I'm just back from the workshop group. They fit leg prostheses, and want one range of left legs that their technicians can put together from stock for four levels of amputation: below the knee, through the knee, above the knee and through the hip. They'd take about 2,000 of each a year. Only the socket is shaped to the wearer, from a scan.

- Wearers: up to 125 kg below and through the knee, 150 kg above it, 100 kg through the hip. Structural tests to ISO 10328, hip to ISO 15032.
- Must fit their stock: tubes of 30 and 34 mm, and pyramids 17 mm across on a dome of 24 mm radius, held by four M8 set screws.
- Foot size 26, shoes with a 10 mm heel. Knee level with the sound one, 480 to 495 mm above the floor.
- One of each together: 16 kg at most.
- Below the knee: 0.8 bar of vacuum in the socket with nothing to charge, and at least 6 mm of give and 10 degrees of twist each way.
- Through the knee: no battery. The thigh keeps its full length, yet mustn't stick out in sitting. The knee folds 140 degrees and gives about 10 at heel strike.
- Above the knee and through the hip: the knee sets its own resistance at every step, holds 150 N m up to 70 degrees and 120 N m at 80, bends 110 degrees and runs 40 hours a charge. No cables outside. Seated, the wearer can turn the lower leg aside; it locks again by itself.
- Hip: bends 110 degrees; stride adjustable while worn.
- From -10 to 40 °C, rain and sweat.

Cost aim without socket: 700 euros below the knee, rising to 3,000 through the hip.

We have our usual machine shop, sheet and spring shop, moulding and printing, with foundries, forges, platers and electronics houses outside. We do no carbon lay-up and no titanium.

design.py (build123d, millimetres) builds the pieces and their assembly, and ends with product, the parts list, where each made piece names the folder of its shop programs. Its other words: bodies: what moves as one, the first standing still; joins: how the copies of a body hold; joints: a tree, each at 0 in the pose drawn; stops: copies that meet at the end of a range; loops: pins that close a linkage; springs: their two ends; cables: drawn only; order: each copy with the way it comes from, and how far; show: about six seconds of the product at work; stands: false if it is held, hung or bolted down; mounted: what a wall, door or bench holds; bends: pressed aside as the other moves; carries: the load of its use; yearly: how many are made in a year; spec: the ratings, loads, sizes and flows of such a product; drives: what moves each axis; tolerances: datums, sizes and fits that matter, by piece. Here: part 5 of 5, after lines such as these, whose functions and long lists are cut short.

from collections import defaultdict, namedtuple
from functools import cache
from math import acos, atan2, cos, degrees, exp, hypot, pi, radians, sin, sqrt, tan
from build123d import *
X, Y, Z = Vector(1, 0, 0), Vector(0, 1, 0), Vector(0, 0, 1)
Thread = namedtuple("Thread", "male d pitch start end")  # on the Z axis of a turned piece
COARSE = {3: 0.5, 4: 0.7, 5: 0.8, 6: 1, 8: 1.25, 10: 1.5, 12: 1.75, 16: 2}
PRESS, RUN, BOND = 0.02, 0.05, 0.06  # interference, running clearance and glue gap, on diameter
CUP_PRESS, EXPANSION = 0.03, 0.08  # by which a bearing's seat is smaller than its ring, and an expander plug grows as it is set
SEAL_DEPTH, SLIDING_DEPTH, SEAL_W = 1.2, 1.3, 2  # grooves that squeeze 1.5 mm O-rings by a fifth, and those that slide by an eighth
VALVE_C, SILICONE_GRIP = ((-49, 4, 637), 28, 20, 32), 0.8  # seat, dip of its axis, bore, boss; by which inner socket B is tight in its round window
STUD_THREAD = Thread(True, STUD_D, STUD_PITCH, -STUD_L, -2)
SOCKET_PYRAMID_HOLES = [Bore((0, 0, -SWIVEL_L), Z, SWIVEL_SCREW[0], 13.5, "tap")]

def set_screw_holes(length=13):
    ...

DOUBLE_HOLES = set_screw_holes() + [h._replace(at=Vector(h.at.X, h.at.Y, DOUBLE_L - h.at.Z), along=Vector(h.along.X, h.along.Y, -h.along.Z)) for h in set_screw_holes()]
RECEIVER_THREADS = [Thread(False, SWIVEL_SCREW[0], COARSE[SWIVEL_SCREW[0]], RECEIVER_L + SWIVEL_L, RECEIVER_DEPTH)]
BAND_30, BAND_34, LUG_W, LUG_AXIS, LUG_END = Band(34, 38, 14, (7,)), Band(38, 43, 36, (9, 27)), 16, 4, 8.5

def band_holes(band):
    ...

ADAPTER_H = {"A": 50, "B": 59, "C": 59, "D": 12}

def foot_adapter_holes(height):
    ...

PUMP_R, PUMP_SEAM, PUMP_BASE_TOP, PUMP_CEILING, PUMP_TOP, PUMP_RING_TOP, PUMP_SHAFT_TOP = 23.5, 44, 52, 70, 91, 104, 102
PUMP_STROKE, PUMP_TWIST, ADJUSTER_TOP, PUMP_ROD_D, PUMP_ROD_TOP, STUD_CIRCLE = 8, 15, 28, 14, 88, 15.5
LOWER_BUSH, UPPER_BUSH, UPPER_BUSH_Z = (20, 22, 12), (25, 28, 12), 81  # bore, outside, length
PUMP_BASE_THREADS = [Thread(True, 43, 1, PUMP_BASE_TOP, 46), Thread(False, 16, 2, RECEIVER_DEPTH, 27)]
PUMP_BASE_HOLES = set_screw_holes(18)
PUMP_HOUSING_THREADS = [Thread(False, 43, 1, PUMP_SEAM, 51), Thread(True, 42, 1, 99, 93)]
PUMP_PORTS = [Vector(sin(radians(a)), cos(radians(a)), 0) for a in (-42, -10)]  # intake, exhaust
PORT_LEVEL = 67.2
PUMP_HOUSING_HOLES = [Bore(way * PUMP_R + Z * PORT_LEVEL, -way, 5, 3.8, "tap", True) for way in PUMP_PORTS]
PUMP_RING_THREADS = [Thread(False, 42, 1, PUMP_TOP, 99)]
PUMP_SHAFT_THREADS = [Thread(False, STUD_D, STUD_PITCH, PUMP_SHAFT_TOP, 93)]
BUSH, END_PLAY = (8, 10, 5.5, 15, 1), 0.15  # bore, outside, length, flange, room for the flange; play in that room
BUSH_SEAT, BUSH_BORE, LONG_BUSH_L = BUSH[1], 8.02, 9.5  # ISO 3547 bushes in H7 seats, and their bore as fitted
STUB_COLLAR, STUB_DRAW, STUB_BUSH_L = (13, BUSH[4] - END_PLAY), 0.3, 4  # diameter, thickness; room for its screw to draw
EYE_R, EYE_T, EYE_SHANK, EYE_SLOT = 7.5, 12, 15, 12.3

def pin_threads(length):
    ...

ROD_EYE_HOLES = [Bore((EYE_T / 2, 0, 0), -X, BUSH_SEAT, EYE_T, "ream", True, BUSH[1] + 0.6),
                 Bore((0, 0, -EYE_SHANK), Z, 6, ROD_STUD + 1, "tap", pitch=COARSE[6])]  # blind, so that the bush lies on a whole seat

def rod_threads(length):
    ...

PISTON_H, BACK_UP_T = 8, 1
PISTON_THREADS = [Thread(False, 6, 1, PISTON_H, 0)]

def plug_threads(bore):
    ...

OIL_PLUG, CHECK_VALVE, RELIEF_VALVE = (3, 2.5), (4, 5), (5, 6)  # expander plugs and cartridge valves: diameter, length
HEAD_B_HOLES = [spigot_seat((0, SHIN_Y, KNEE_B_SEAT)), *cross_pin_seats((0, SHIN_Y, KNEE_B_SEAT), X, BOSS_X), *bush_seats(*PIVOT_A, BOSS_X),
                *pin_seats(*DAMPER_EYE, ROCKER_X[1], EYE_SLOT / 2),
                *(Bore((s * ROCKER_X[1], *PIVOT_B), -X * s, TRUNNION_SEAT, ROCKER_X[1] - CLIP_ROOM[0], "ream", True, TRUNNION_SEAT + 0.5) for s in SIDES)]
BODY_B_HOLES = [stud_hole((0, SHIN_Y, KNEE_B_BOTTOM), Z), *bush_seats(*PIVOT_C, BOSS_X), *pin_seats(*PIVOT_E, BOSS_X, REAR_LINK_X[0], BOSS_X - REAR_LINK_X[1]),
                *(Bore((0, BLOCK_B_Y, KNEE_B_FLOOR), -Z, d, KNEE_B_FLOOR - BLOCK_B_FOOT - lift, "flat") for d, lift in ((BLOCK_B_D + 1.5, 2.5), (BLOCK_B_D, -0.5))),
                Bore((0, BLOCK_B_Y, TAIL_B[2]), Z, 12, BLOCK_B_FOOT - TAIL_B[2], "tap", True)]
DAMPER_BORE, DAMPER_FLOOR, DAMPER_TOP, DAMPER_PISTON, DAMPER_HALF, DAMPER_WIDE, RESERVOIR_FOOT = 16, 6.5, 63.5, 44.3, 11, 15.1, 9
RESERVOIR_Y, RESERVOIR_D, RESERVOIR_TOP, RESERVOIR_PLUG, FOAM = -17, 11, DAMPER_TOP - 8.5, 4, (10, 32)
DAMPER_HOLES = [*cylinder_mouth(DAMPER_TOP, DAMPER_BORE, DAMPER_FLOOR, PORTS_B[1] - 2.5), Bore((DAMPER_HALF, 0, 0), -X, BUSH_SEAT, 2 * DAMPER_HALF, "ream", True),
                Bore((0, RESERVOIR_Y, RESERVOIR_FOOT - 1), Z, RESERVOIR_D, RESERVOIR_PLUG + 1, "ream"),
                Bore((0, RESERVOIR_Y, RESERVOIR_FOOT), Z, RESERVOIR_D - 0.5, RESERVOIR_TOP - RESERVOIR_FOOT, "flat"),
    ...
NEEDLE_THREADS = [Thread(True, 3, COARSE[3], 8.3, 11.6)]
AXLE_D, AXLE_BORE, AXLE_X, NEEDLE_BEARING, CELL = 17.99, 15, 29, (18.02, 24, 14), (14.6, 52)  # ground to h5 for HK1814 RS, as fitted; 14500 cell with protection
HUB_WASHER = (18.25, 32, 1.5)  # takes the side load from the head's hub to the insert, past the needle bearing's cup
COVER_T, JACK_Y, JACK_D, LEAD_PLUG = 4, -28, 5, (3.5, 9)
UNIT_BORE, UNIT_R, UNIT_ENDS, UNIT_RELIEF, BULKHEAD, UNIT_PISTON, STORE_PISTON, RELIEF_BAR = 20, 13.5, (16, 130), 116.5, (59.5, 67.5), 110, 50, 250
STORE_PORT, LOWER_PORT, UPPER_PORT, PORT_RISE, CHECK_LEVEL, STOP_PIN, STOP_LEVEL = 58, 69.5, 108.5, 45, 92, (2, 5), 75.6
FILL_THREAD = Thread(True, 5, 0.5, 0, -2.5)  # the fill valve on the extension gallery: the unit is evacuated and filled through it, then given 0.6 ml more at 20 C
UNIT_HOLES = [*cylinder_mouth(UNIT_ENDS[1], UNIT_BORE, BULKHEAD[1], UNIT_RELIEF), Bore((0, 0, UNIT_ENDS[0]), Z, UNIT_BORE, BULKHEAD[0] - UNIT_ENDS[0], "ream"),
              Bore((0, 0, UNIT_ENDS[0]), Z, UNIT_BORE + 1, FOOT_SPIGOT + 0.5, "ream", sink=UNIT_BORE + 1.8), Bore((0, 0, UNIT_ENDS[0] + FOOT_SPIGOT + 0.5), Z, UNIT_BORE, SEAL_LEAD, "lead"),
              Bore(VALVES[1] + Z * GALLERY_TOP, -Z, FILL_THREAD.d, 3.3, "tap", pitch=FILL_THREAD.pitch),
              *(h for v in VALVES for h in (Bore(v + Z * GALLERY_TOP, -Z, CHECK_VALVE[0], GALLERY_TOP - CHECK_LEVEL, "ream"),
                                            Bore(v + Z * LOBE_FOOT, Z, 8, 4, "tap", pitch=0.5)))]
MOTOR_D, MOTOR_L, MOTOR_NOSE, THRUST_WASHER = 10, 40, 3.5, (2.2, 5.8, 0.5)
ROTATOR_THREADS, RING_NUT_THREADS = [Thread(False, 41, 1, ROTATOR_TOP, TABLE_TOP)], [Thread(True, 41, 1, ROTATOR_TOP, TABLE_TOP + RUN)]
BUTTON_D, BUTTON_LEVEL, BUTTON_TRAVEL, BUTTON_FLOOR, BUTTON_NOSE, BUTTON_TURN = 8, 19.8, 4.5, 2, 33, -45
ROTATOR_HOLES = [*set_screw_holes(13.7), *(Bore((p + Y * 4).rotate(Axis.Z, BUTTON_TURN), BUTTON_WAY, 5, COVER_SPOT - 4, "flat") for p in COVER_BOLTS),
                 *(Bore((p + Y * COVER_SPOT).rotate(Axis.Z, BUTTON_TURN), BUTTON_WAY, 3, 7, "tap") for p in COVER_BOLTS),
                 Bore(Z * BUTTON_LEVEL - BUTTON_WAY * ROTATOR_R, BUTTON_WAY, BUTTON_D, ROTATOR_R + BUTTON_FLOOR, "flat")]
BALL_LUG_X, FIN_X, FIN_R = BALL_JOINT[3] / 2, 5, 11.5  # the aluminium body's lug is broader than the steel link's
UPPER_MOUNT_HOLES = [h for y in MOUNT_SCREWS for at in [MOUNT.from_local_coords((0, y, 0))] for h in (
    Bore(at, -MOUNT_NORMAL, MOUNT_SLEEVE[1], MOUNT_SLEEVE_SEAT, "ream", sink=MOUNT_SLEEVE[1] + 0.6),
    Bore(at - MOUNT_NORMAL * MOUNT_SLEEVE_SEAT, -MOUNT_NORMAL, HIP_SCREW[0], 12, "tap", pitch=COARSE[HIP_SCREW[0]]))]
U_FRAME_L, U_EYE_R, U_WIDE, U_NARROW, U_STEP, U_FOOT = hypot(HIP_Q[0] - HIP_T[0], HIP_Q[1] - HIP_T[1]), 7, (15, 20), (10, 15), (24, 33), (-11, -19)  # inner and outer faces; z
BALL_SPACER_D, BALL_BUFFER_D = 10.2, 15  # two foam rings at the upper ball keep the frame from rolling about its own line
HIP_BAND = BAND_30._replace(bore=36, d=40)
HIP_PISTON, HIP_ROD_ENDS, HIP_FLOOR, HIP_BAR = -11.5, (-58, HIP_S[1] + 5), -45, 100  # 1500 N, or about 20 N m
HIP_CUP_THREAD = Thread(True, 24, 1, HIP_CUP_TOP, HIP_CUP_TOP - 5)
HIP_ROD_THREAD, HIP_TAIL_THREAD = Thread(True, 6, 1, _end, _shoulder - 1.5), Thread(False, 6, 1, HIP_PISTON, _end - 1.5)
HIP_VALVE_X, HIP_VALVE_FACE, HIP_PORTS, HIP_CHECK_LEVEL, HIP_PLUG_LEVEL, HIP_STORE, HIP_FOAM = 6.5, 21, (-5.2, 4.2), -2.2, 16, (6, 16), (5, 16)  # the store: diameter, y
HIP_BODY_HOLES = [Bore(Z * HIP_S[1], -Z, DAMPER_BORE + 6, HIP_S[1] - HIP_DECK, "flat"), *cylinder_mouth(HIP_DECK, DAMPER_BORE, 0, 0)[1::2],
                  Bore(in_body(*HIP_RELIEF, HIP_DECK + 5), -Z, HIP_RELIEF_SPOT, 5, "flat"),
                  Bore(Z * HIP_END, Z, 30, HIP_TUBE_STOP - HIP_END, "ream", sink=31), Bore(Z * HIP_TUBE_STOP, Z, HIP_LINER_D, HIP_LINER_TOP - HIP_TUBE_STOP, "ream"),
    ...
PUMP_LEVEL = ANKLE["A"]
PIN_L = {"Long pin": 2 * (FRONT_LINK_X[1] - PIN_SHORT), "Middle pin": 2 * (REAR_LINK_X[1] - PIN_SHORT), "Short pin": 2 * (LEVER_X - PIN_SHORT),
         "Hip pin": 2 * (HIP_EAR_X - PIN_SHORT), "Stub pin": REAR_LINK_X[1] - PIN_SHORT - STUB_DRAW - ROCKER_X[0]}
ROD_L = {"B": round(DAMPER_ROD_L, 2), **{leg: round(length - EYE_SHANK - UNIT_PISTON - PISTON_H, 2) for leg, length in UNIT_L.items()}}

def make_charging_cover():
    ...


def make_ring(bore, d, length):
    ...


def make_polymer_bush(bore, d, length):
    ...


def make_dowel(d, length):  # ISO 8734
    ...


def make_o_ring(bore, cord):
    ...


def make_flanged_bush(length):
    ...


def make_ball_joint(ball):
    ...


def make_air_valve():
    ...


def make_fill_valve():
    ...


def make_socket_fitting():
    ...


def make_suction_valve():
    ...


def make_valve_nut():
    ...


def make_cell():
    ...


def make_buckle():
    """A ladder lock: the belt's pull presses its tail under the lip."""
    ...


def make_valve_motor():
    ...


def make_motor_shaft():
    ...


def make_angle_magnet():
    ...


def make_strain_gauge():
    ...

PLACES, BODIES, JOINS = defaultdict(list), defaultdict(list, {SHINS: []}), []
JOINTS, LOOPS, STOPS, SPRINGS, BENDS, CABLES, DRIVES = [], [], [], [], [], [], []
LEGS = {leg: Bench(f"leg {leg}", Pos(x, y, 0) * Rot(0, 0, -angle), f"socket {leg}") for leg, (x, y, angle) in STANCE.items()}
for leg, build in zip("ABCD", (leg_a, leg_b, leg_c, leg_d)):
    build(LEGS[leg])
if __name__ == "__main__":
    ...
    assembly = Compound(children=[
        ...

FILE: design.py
        *[place * make_dowel(*STOP_PIN) for place in PLACES["Stop pin"]],  # Stop pin
        *[place * make_o_ring(37, 1.5) for place in PLACES["Pump piston seal"]],  # Pump piston seal
        *[place * make_o_ring(24.7, 1.8) for place in PLACES["Pump shaft seal"]],  # Pump shaft seal
        *[place * make_o_ring(15.3, 1.5) for place in PLACES["Socket seal"]],  # Socket seal
        *[place * make_o_ring(7.7, 1.5) for place in PLACES["Damper rod seal"]],  # Damper rod seal
        *[place * make_o_ring(9.7, 1.5) for place in PLACES["Knee rod seal"]],  # Knee rod seal
        *[place * make_o_ring(13.3, 1.5) for place in PLACES["Damper piston seal"]],  # Damper piston seal
        *[place * make_o_ring(17.3, 1.5) for place in PLACES["Knee piston seal"]],  # Knee piston seal
        *[place * make_ring(UNIT_BORE - 2 * SLIDING_DEPTH, UNIT_BORE - RUN, BACK_UP_T) for place in PLACES["Back-up ring"]],  # Back-up ring
        *[place * make_o_ring(16.3, 1.5) for place in PLACES["Damper gland seal"]],  # Damper gland seal
        *[place * make_o_ring(20.3, 1.5) for place in PLACES["Knee gland seal"]],  # Knee gland seal
        *[place * make_o_ring(22.3, 1.5) for place in PLACES["Hip cup seal"]],  # Hip cup seal
        *[place * make_o_ring(4.2, 1) for place in PLACES["Spool seal"]],  # Spool seal
        *[place * make_o_ring(2.2, 1) for place in PLACES["Needle seal"]],  # Needle seal
        *[place * make_flanged_bush(BUSH[2]) for place in PLACES["Flanged bush"]],  # Flanged bush
        *[place * make_flanged_bush(LONG_BUSH_L) for place in PLACES["Hip bush"]],  # Hip bush
        *[place * make_ring(BUSH_BORE, BUSH[1] + CUP_PRESS, 20) for place in PLACES["Eye bush"]],  # Eye bush
        *[place * make_ring(BUSH_BORE, BUSH[1] + CUP_PRESS, EYE_T) for place in PLACES["Rod eye bush"]],  # Rod eye bush
        *[place * make_ring(BUSH_BORE, BUSH[1] + CUP_PRESS, STUB_BUSH_L) for place in PLACES["Stub bush"]],  # Stub bush
        *[place * make_ring(*THRUST_WASHER) for place in PLACES["Thrust washer"]],  # Thrust washer
        *[place * make_ring(*HUB_WASHER) for place in PLACES["Hub washer"]],  # Hub washer
        *[place * make_polymer_bush(*LOWER_BUSH) for place in PLACES["Pump lower bush"]],  # Pump lower bush
        *[place * make_polymer_bush(*UPPER_BUSH) for place in PLACES["Pump upper bush"]],  # Pump upper bush
        *[place * make_ring(*NEEDLE_BEARING) for place in PLACES["Needle bearing"]],  # Needle bearing
        *[place * make_ball_joint(False) for place in PLACES["Ball joint ring"]],  # Ball joint ring
        *[place * make_ball_joint(True) for place in PLACES["Ball joint ball"]],  # Ball joint ball
        *[place * make_ring(BALL_SPACER_D, BALL_BUFFER_D, U_NARROW[0] - BALL_LUG_X) for place in PLACES["Ball buffer"]],  # Ball buffer
        *[place * make_ring(1.5, CHECK_VALVE[0] + EXPANSION, CHECK_VALVE[1]) for place in PLACES["Check valve"]],  # Check valve
        *[place * make_ring(1.5, RELIEF_VALVE[0] + EXPANSION, RELIEF_VALVE[1]) for place in PLACES["Relief valve"]],  # Relief valve
        *[place * make_ring(1.5, CHECK_VALVE[0] + EXPANSION, CHECK_VALVE[1]) for place in PLACES["Hip relief valve"]],  # Hip relief valve
        *[place * make_fill_valve() for place in PLACES["Fill valve"]],  # Fill valve
        *[place * make_ring(0, OIL_PLUG[0] + EXPANSION, OIL_PLUG[1]) for place in PLACES["Oil plug"]],  # Oil plug
        *[place * make_ring(0, CHECK_VALVE[0] + EXPANSION, OIL_PLUG[1]) for place in PLACES["Gallery plug"]],  # Gallery plug
        *[place * make_ring(0, RESERVOIR_D + CUP_PRESS, RESERVOIR_PLUG) for place in PLACES["Reservoir plug"]],  # Reservoir plug
        *[place * make_ring(0, *FOAM) for place in PLACES["Reservoir foam"]],  # Reservoir foam
        *[place * make_ring(0, HIP_STORE[0] + EXPANSION, RESERVOIR_PLUG) for place in PLACES["Hip store plug"]],  # Hip store plug
        *[place * make_ring(0, *HIP_FOAM) for place in PLACES["Hip foam"]],  # Hip foam
        *[place * make_air_valve() for place in PLACES["Intake valve"]],  # Intake valve
        *[place * make_air_valve() for place in PLACES["Exhaust valve"]],  # Exhaust valve
        *[place * make_socket_fitting() for place in PLACES["Socket fitting"]],  # Socket fitting
        *[place * make_suction_valve() for place in PLACES["Suction valve"]],  # Suction valve
        *[place * make_valve_nut() for place in PLACES["Valve nut"]],  # Valve nut
        *[place * make_buckle() for place in PLACES["Buckle"]],  # Buckle
        *[place * make_valve_motor() for place in PLACES["Valve motor"]],  # Valve motor
        *[place * make_motor_shaft() for place in PLACES["Valve motor shaft"]],  # Valve motor shaft
        *[place * make_cell() for place in PLACES["Cell"]],  # Cell
        *[place * make_ring(0, *LEAD_PLUG) for place in PLACES["Lead plug"]],  # Lead plug
        *[place * make_angle_magnet() for place in PLACES["Angle magnet"]],  # Angle magnet
        *[place * make_strain_gauge() for place in PLACES["Strain gauge"]],  # Strain gauge
        *[place * make_ring(0, 8, 3) for place in PLACES["Vibrator"]],  # Vibrator
        *[place * make_ring(2.6, JACK_D, 8) for place in PLACES["Charging socket"]],  # Charging socket
        *[place * make_charging_cover() for place in PLACES["Charging cover"]],  # Charging cover
    ])


def tapped(holes):
    return [{"male": False, "d": h.d, "pitch": h.pitch or COARSE[h.d], "from": Vector(h.at), "to": Vector(h.at) + h.along * h.depth} for h in holes if h.how == "tap"]


def on_axis(threads):
    return [{"male": t.male, "d": t.d, "pitch": t.pitch, "from": [0, 0, t.start], "to": [0, 0, t.end]} for t in threads]


def made(folder, material, finish, threads=(), **more):
    return {"folder": folder, "material": material, "finish": finish, **more, **({"threads": threads} if threads else {})}


def bought(name, finish, material, grams, threads=()):
    return {"bought": name, "finish": finish, "material": material, "grams": grams, **({"threads": threads} if threads else {})}


WEARERS = {"Socket A-1": 125, "Frame B-1": 125, "Frame C-1": 150, "Pelvic socket-1": 100}  # kg
PUMP_MOUTHS = [LEGS["A"].at(way * (PUMP_R + 8) + Z * (PUMP_LEVEL + PORT_LEVEL)) for way in PUMP_PORTS]
SHOWN = ("pump.slide", "pump.turn", "stance yield B", "knee B", "knee C", "knee D", "hip", "flexion valve C", "flexion valve D",
         "rotator button C", "rotator button D", "rotator C", "rotator D")
GAIT = [(0.7, 8, 10, 20, 0, 15, 15, 27, 47, 47, 0, 0, 0, 0),
        (0.7, 0, -10, 0, 0, 0, 0, -16, 90, 90, 0, 0, 0, 0),
        (1.5, 8, 0, 0, 80, 85, 85, 100, 55, 55, 0, 0, 0, 0),
        (1.5, 0, 0, 0, 0, 0, 0, 0, 90, 90, BUTTON_TRAVEL, BUTTON_TRAVEL, 0, 0),
        (0.8, 8, 0, 0, 0, 0, 0, 0, 0, 0, BUTTON_TRAVEL, BUTTON_TRAVEL, 50, 50),
        (0.8, 0, 0, 0, 0, 0, 0, 0, 0, 0, BUTTON_TRAVEL, BUTTON_TRAVEL, 0, 0),
        (0.2, 0, 0, 0, 0, 0, 0, 0, 0, 0, 0, 0, 0, 0)]
product = {
    "name": "Modular leg prostheses: below knee, through knee, above knee and through hip",
    "yearly": 2000,  # of each leg: joints, adapters and feet are series parts of a large maker; only the sockets are shaped to one wearer
    "pieces": {
        "Foot shell": made("foot_shell", "foam", "#d19a63 plastic"),
        "Pale foot shell": made("foot_shell", "foam", "#e2b88c plastic"),
        "Sole": made("sole", "foam", "#d19a63 plastic"),
        "Pale sole": made("sole", "foam", "#e2b88c plastic"),
        "Forefoot spring": made("forefoot_spring", "spring steel", "black paint"),
        "Keel": made("keel", "aluminium 7075-T6", "aluminium"),
        "Heel cushion": made("heel_cushion", "rubber NR", "black rubber"),
        "Foot block": made("foot_block", "stainless steel 420", "stainless steel", tapped(foot_adapter_holes(ADAPTER_H["D"]))),
        "Riser": made("riser", "stainless steel 420", "stainless steel", tapped(foot_adapter_holes(ADAPTER_H["B"]))),
        "Short riser": made("short_riser", "stainless steel 420", "stainless steel", tapped(foot_adapter_holes(ADAPTER_H["A"]))),
        "Pyramid": made("pyramid", "stainless steel 420", "stainless steel"),
        "Socket pyramid": made("socket_pyramid", "stainless steel 420", "stainless steel", tapped(SOCKET_PYRAMID_HOLES)),
        "Tube adapter": made("tube_adapter", "alloy steel 42CrMo4", "nickel", tapped(set_screw_holes())),
        "Clamp adapter": made("clamp_adapter", "alloy steel 42CrMo4", "nickel", tapped(set_screw_holes())),
        "Ankle adapter C": made("ankle_adapter_c", "aluminium 7075-T6", "aluminium", tapped(set_screw_holes())),
        "Ankle adapter D": made("ankle_adapter_d", "aluminium 7075-T6", "aluminium", tapped(set_screw_holes())),
        "Double adapter": made("double_adapter", "alloy steel 42CrMo4", "nickel", tapped(DOUBLE_HOLES)),
        "Socket receiver": made("socket_receiver", "alloy steel 42CrMo4", "nickel", tapped(set_screw_holes()) + on_axis(RECEIVER_THREADS)),
        "Pump socket": made("pump_socket", "alloy steel 42CrMo4", "nickel", on_axis([STUD_THREAD])),
        "Shin socket": made("shin_socket", "aluminium 7075-T6", "aluminium", on_axis([STUD_THREAD])),
        "Clamp band": made("clamp_band", "aluminium 7075-T6", "aluminium", tapped(band_holes(BAND_30))),
        "Hip clamp band": made("hip_clamp_band", "aluminium 7075-T6", "aluminium", tapped(band_holes(HIP_BAND))),
        "Black clamp band": made("black_clamp_band", "aluminium 7075-T6", "black paint", tapped(band_holes(BAND_30))),
        "Knee clamp": made("knee_clamp", "aluminium 7075-T6", "aluminium", tapped(band_holes(BAND_34))),
        "Tube A": made("tube_a", "aluminium 6061-T6", "aluminium"),
        "Tube B": made("tube_b", "aluminium 6061-T6", "aluminium"),
        "Sensor tube C": made("sensor_tube_c", "aluminium 6061-T6", "aluminium"),
        "Sensor tube D": made("sensor_tube_d", "aluminium 6061-T6", "aluminium"),
        "Thigh tube": made("thigh_tube", "aluminium 6061-T6", "aluminium"),
        "Socket anchor": made("socket_anchor", "aluminium 7075-T6", "aluminium"),
        "Socket A": made("socket_a", "PA12", "#34332f paint"),
        "Frame B": made("frame_b", "PA12", "#22221f paint"),
        "Inner socket B": made("inner_socket_b", "silicone", "#aebfd3 plastic"),
        "Frame C": made("frame_c", "PA12", "#22221f paint"),
        "Inner socket C": made("inner_socket_c", "silicone", "#bcc5d2 plastic"),
        "Pelvic socket": made("pelvic_socket", "PA12", "#22221f paint"),
        "Pelvic liner": made("pelvic_liner", "foam", "#d8d4cc plastic"),
        "Seat pad": made("seat_pad", "foam", "#d8d4cc plastic"),
        "Hip plate": made("hip_plate", "stainless steel 304", "stainless steel"),
        "Hip anchor": made("hip_anchor", "aluminium 7075-T6", "aluminium"),
        "Dowel sleeve": made("dowel_sleeve", "stainless steel 303", "stainless steel"),
        "Buckle tab": made("buckle_tab", "fabric", "black fabric"),
        "Lower strap": made("lower_strap", "fabric", "black fabric"),
        "Upper strap": made("upper_strap", "fabric", "black fabric"),
        "Pump base": made("pump_base", "aluminium 7075-T6", "#c8c6bd paint", tapped(PUMP_BASE_HOLES) + on_axis(PUMP_BASE_THREADS)),
        "Pump housing": made("pump_housing", "aluminium 7075-T6", "#c8c6bd paint", tapped(PUMP_HOUSING_HOLES) + on_axis(PUMP_HOUSING_THREADS)),
        "Pump ring": made("pump_ring", "aluminium 6061-T6", "#14288c paint", on_axis(PUMP_RING_THREADS)),
        "Pump shaft": made("pump_shaft", "stainless steel 420", "stainless steel", on_axis(PUMP_SHAFT_THREADS)),
        "Pump rod": made("pump_rod", "TPU", "yellow rubber"),
        "Twist buffer": made("twist_buffer", "TPU", "yellow rubber"),
        "Long pin": made("long_pin", "stainless steel 420", "stainless steel", on_axis(pin_threads(PIN_L["Long pin"]))),
        "Middle pin": made("middle_pin", "stainless steel 420", "stainless steel", on_axis(pin_threads(PIN_L["Middle pin"]))),
        "Short pin": made("short_pin", "stainless steel 420", "stainless steel", on_axis(pin_threads(PIN_L["Short pin"]))),
        "Hip pin": made("hip_pin", "stainless steel 420", "stainless steel", on_axis(pin_threads(PIN_L["Hip pin"]))),
        "Stub pin": made("stub_pin", "stainless steel 420", "stainless steel", on_axis(pin_threads(PIN_L["Stub pin"]))),
        "Trunnion": made("trunnion", "stainless steel 420", "stainless steel"),
        "Damper rod": made("damper_rod", "stainless steel 420", "chrome", on_axis(rod_threads(ROD_L["B"]))),
        "Piston rod C": made("piston_rod_c", "stainless steel 420", "chrome", on_axis(rod_threads(ROD_L["C"]))),
        "Piston rod D": made("piston_rod_d", "stainless steel 420", "chrome", on_axis(rod_threads(ROD_L["D"]))),
        "Rod eye": made("rod_eye", "alloy steel 42CrMo4", "nickel", tapped(ROD_EYE_HOLES)),
        "Damper piston": made("damper_piston", "phosphor bronze", "bronze", on_axis(PISTON_THREADS)),
        "Knee piston": made("knee_piston", "phosphor bronze", "bronze", on_axis(PISTON_THREADS)),
        "Accumulator piston": made("accumulator_piston", "acetal (POM)", "white plastic"),
        "Damper gland": made("damper_gland", "phosphor bronze", "bronze", on_axis(plug_threads(DAMPER_BORE))),
        "Knee gland": made("knee_gland", "phosphor bronze", "bronze", on_axis(plug_threads(UNIT_BORE))),
        "Assist spring": made("assist_spring", "spring steel", "steel"),
        "Inner assist spring": made("inner_assist_spring", "spring steel", "steel"),
        "Accumulator spring": made("accumulator_spring", "spring steel", "steel"),
        "Button spring": made("button_spring", "stainless steel 304", "stainless steel"),
        "Bumper": made("bumper", "rubber NR", "black rubber"),
        "Linkage head": made("linkage_head", "aluminium 7075-T6", "aluminium", tapped(HEAD_B_HOLES)),
        "Outer front link": made("outer_front_link", "stainless steel 420", "stainless steel"),
        "Inner front link": made("inner_front_link", "stainless steel 420", "stainless steel"),
        "Rear link": made("rear_link", "aluminium 7075-T6", "aluminium"),
        "Rocker": made("rocker", "alloy steel 42CrMo4", "nickel"),
        "Lower body": made("lower_body", "aluminium 7075-T6", "aluminium", tapped(BODY_B_HOLES)),
        "Stance block": made("stance_block", "TPU", "yellow rubber"),
        "Damper cylinder": made("damper_cylinder", "aluminium A356", "aluminium", tapped(DAMPER_HOLES)),
        "Needle valve": made("needle_valve", "stainless steel 303", "stainless steel", on_axis(NEEDLE_THREADS)),
        "Blue collar": made("blue_collar", "ABS", "#1d2f66 plastic"),
        "Knee frame C": made("knee_frame_c", "aluminium A356", "#c9ccd0 paint"),
        "Knee frame D": made("knee_frame_d", "aluminium A356", "#3a352e paint"),
        "Knee cap": made("knee_cap", "TPE", "#151517 plastic"),
        "Top cover": made("top_cover", "ABS", "#d5d5d0 plastic"),
        "Black top cover": made("top_cover", "ABS", "#151517 plastic"),
        "Outer axle cap": made("outer_axle_cap", "ABS", "#c4c6c8 plastic"),
        "Inner axle cap": made("inner_axle_cap", "ABS", "#c4c6c8 plastic"),
        "Knee head C": made("knee_head_c", "aluminium 7075-T6", "aluminium"),
        "Knee head D": made("knee_head_d", "aluminium 7075-T6", "aluminium"),
        "Knee axle": made("knee_axle", "bearing steel 100Cr6", "steel"),
        "Cell retainer": made("cell_retainer", "acetal (POM)", "black plastic"),
        "Axle insert": made("axle_insert", "aluminium 7075-T6", "aluminium"),
        "Pivot insert": made("pivot_insert", "stainless steel 303", "stainless steel"),
        "Frame sleeve C": made("frame_sleeve_c", "aluminium 7075-T6", "aluminium"),
        "Frame sleeve D": made("frame_sleeve_d", "aluminium 7075-T6", "aluminium"),
        "Cylinder": made("cylinder", "aluminium 7075-T6", "aluminium", tapped(UNIT_HOLES)),
        "Cylinder foot": made("cylinder_foot", "aluminium 7075-T6", "aluminium"),
        "Valve spool": made("valve_spool", "stainless steel 420", "stainless steel"),
        "Flexion spool": made("flexion_spool", "stainless steel 420", "stainless steel"),
        "Board": made("board", "FR4", "green plastic"),
        "Board hood": made("board_hood", "ABS", "black plastic"),
        "Rotator base": made("rotator_base", "alloy steel 42CrMo4", "nickel", tapped(ROTATOR_HOLES) + on_axis(ROTATOR_THREADS)),
        "Turntable": made("turntable", "stainless steel 420", "stainless steel"),
        "Ring nut": made("ring_nut", "stainless steel 420", "stainless steel", on_axis(RING_NUT_THREADS)),
        "Rotator button": made("rotator_button", "stainless steel 420", "stainless steel"),
        "Rotator front cover": made("rotator_front_cover", "ABS", "#cfcdb8 plastic"),
        "Rotator rear cover": made("rotator_rear_cover", "ABS", "#cfcdb8 plastic"),
        "Hip upper link": made("hip_upper_link", "alloy steel 42CrMo4", "#3a3a38 paint", tapped(UPPER_MOUNT_HOLES)),
        "Hip rear link": made("hip_rear_link", "alloy steel 42CrMo4", "nickel"),
        "Hip front frame": made("hip_front_frame", "stainless steel 316", "stainless steel"),
        "Hip body": made("hip_body", "aluminium 7075-T6", "aluminium", tapped(HIP_BODY_HOLES)),
        "Hip liner": made("hip_liner", "aluminium 7075-T6", "aluminium"),
        "Hip cup": made("hip_cup", "aluminium 7075-T6", "aluminium", on_axis([HIP_CUP_THREAD])),
        "Hip rod": made("hip_rod", "stainless steel 420", "chrome", on_axis([HIP_ROD_THREAD])),
        "Hip tail rod": made("hip_tail_rod", "stainless steel 420", "chrome", on_axis([HIP_TAIL_THREAD])),
        "Rod pin": made("rod_pin", "stainless steel 420", "stainless steel"),
        "Hip spring": made("hip_spring", "spring steel", "steel"),
        "Upper ball spacer": made("upper_ball_spacer", "acetal (POM)", "black plastic"),
        "Lower ball spacer": made("lower_ball_spacer", "acetal (POM)", "black plastic"),
        "Set screw": {"bought": "ISO4026 M8x14"},
        "Clamp screw": {"bought": "ISO4762 M5x16"},
        "End screw": {"bought": "ISO10642 M5x8", "finish": "stainless steel"},
        "Foot bolt": {"bought": "ISO4762 M6x20"},
        "Hip screw": {"bought": "ISO10642 M8x30"},
        "Anchor screw": {"bought": "ISO10642 M10x25"},
        "Cover screw": {"bought": "ISO4762 M3x12"},
        "Strap screw": {"bought": "ISO7380 M4x8"},
        "Pump adjuster": {"bought": "ISO4026 M16x12"},
        "Preload screw": {"bought": "ISO4026 M12x10"},
        "Tapping screw": {"bought": "TAPPING 2.2x6.5"},
        "Board screw": {"bought": "TAPPING 2.2x4.5"},
        "E-clip": {"bought": "DIN6799 4"},
        "Small E-clip": {"bought": "DIN6799 3.2"},
        "Strap insert": {"bought": "INSERT M4x6"},
        "Strap washer": bought("large washer ISO 7093, 4.3 x 12 x 1", "stainless steel", "stainless steel 304", 0.8),
        "Liner rivet": bought("push rivet 3 x 10, head 6", "#55554f plastic", "PA6", 0.1),
        "Twist stud": bought("hardened dowel pin ISO 8734 C1, 5 x 28", "stainless steel", "stainless steel 420", 4.3),
        "Upper ball pin": bought("hardened dowel pin ISO 8734 C1, 8 x 30", "stainless steel", "stainless steel 420", 11.6),
        "Lower ball pin": bought("hardened dowel pin ISO 8734 C1, 8 x 40", "stainless steel", "stainless steel 420", 15.5),
        "Cross pin": bought("hardened dowel pin ISO 8734 C1, 5 x 36", "stainless steel", "stainless steel 420", 5.5),
        "Foot pin": bought("hardened dowel pin ISO 8734 C1, 3 x 6", "stainless steel", "stainless steel 420", 0.3),
        "Stop pin": bought("hardened dowel pin ISO 8734 C1, 2 x 5", "stainless steel", "stainless steel 420", 0.1),
        "Pump piston seal": {"bought": "ORING 37x1.5"},
        "Pump shaft seal": {"bought": "ORING 24.7x1.8"},
        "Socket seal": {"bought": "ORING 15.3x1.5"},
        "Damper rod seal": {"bought": "ORING 7.7x1.5"},
        "Knee rod seal": {"bought": "ORING 9.7x1.5"},
        "Damper piston seal": {"bought": "ORING 13.3x1.5"},
        "Knee piston seal": {"bought": "ORING 17.3x1.5"},
        "Back-up ring": bought("PTFE back-up ring, scarf-cut, 17.4 x 20 x 1", "white plastic", "PTFE", 0.2),
        "Damper gland seal": {"bought": "ORING 16.3x1.5"},
        "Knee gland seal": {"bought": "ORING 20.3x1.5"},
        "Hip cup seal": {"bought": "ORING 22.3x1.5"},
        "Spool seal": {"bought": "ORING 4.2x1"},
        "Needle seal": {"bought": "ORING 2.2x1"},
        "Flanged bush": bought("flanged plain bush 8 x 10 x 5.5, PTFE-lined bronze", "bronze", "phosphor bronze", 2),
        "Hip bush": bought("flanged plain bush 8 x 10 x 9.5, PTFE-lined bronze", "bronze", "phosphor bronze", 3),
        "Eye bush": bought("plain bush 8 x 10 x 20, PTFE-lined bronze", "bronze", "phosphor bronze", 4),
        "Rod eye bush": bought("plain bush 8 x 10 x 12, PTFE-lined bronze", "bronze", "phosphor bronze", 2.5),
        "Stub bush": bought("plain bush 8 x 10 x 4, PTFE-lined bronze", "bronze", "phosphor bronze", 1),
        "Thrust washer": bought("PTFE thrust washer 2.2 x 5.8 x 0.5", "white plastic", "PTFE", 0.1),
        "Hub washer": bought("thrust washer 18 x 32 x 1.5, PTFE-lined bronze", "bronze", "phosphor bronze", 6),
        "Pump lower bush": bought("polymer plain bush 20 x 22 x 12", "dark grey plastic", "acetal (POM)", 2),
        "Pump upper bush": bought("polymer plain bush 25 x 28 x 12", "dark grey plastic", "acetal (POM)", 2),
        "Needle bearing": bought("drawn cup needle bearing HK1814 RS, 18 x 24 x 14, sealed at its outer end", "steel", "bearing steel 100Cr6", 14),
        "Ball joint ring": bought("spherical plain bearing GE8, 8 x 16 x 8", "steel", "bearing steel 100Cr6", 3),
        "Ball joint ball": bought("spherical plain bearing GE8, 8 x 16 x 8", "steel", "bearing steel 100Cr6", 4),
        "Ball buffer": bought("sponge rubber ring for rod ends, 10 x 15 x 8", "black rubber", "foam", 0.3),
        "Check valve": bought("cartridge check valve 4 x 5, 280 bar", "stainless steel", "stainless steel 304", 0.4),
        "Relief valve": bought(f"cartridge relief valve 5 x 6, set to {RELIEF_BAR} bar", "stainless steel", "stainless steel 304", 0.8),
        "Hip relief valve": bought(f"cartridge relief valve 4 x 5, set to {HIP_BAR} bar", "stainless steel", "stainless steel 304", 0.4),
        "Fill valve": bought("fill and bleed valve M5x0.5 with ball check, face seal and cap, 350 bar", "stainless steel", "stainless steel 304", 1.8, on_axis([FILL_THREAD])),
        "Oil plug": bought("expander plug 3 x 2.5, 350 bar", "stainless steel", "stainless steel 304", 0.2),
        "Gallery plug": bought("expander plug 4 x 2.5, 350 bar", "stainless steel", "stainless steel 304", 0.3),
        "Reservoir plug": bought("press-in sealing plug 11 x 4", "stainless steel", "stainless steel 304", 2),
        "Reservoir foam": bought("closed-cell NBR foam cord 10 x 32", "black rubber", "foam", 0.5),
        "Hip store plug": bought("expander plug 6 x 4, 350 bar", "stainless steel", "stainless steel 304", 0.7),
        "Hip foam": bought("closed-cell NBR foam cord 5 x 16", "black rubber", "foam", 0.1),
        "Intake valve": bought("air check valve M5 with barb, free toward the thread", "stainless steel", "stainless steel 304", 2, on_axis([Thread(True, 5, 0.8, 0, -3.3)])),
        "Exhaust valve": bought("air check valve M5 with barb, free toward the barb", "stainless steel", "stainless steel 304", 2, on_axis([Thread(True, 5, 0.8, 0, -3.3)])),
        "Socket fitting": bought("socket vacuum fitting with filter, for a 6 mm hole", "black plastic", "ABS", 1),
        "Suction valve": bought("push-button suction valve for prosthetic sockets, M20x1 with a 28 mm flange", "#3c3c3c plastic", "ABS", 8, on_axis([Thread(True, VALVE_C[2], 1, 3, -4)])),
        "Valve nut": bought("ring nut M20x1 for a socket valve", "#3c3c3c plastic", "ABS", 1, on_axis([Thread(False, VALVE_C[2], 1, 0, 3)])),
        "Buckle": bought("ladder-lock buckle for 25 mm webbing", "black plastic", "PA6", 4),
        "Valve motor": bought("DC gear motor 10 mm, 3 V 0.75 W, 64:1 planetary, with encoder", "stainless steel", "stainless steel 304", 18, on_axis([Thread(True, 8, 0.5, MOTOR_NOSE, 0)])),
        "Valve motor shaft": bought("DC gear motor 10 mm, 3 V 0.75 W, 64:1 planetary, with encoder", "stainless steel", "stainless steel 304", 0.3),
        "Cell": bought("lithium-ion cell 14500, 3.7 V 1 Ah, with protection and thermistor", "blue plastic", "PVC", 22),
        "Lead plug": bought("keyed in-line plug and socket, 4 poles, sealed, 3.5 x 9, 1 A", "black plastic", "PBT-GF30", 0.3),
        "Angle magnet": bought("arc magnet NdFeB R15 x 2 x 5, 118 degrees, magnetised along its chord", "nickel", "sintered steel", 2.5),
        "Strain gauge": bought("strain gauge full bridge 1000 ohm, potted", "orange plastic", "PET", 1),
        "Vibrator": bought("coin vibrator 8 x 3, 3 V 0.2 W", "stainless steel", "stainless steel 304", 1),
        "Charging socket": bought("charging and data socket 2.5 mm, 4 poles, 5 V 1 A", "black plastic", "PBT-GF30", 1),
        "Charging cover": bought("dust plug for a 2.5 mm socket", "#9c1c1c rubber", "silicone", 0.2),
    },
    "bodies": BODIES,
    "joins": JOINS,
    "joints": JOINTS,
    "loops": LOOPS,
    "stops": STOPS,
    "springs": SPRINGS,
    "bends": BENDS,
    "drives": DRIVES,
    # Each of knees C and D:
    # 5 V 0.3 A from the charger, by the charging socket's lead to J1 and the charge controller. Its other two poles are the serial line by which the knee is tuned to its wearer.
    # 3.7 V, 0.7 A peak, from the cell in the axle by its plug and lead to J2: motor bridges, vibrator, beeper and regulator.
    # 3.3 V 20 mA from the regulator: processor, Hall sensors, bridge amplifier, strain gauges and encoders.
    # Flexion and extension valve motors with their encoders: one DRV8837 each, by the leads to J4 and J5. On waking, each runs its spool against the shut stop and counts from there.
    # Strain gauges: bridge amplifier, by the plug and lead inside the tube to J3. Two Hall sensors on the board read the head's arc magnet.
    # There is no stop button: on low charge both valves go to a stiff setting. Leg A's cable is its vacuum hose.
    "cables": CABLES,
    "order": [{"from": [0, 0, 1], "travel": 30, **step} if step is bench.steps[0] else step for bench in LEGS.values() for step in bench.steps],
    "stands": False,
    "mounted": ["Pale foot shell-1", "Foot shell-1", "Foot shell-2", "Foot shell-3", "Pale sole-1", "Sole-1", "Sole-2", "Sole-3"],
    "show": [{"move": dict(zip(SHOWN, pose)), "seconds": seconds} for seconds, *pose in GAIT],
    "tolerances": {"together": [["Pyramid", "Knee head C"], ["Pyramid", "Knee head D"], ["Pyramid", "Linkage head"], ["Cylinder", "Cylinder foot"]]},  # their pin holes get their last reaming at assembly
    "carries": [{"on": [socket], "newtons": round(9.81 * kg)} for socket, kg in WEARERS.items()],
    "spec": {
        "volts": 3.7,
        "run_hours": 40,
        "flows": [{"of": "air", "bar": 0.8, "in": PUMP_MOUTHS[0], "out": PUMP_MOUTHS[1], "open": {"pump.slide": PUMP_STROKE}, "bore": 1.4}],  # a vacuum of 0.8 bar
        "loads": [{"in": "Cylinder-1", "bar": RELIEF_BAR}, {"in": "Cylinder-2", "bar": RELIEF_BAR}, {"in": "Damper cylinder-1", "bar": 50}, {"in": "Hip liner-1", "bar": HIP_BAR}],  # C and D hold 150 N m up to 70 degrees, 120 at 80
        "grams": 12900,  # an estimate: 1.8, 2.8, 3.3 and 5 kg
    },
}
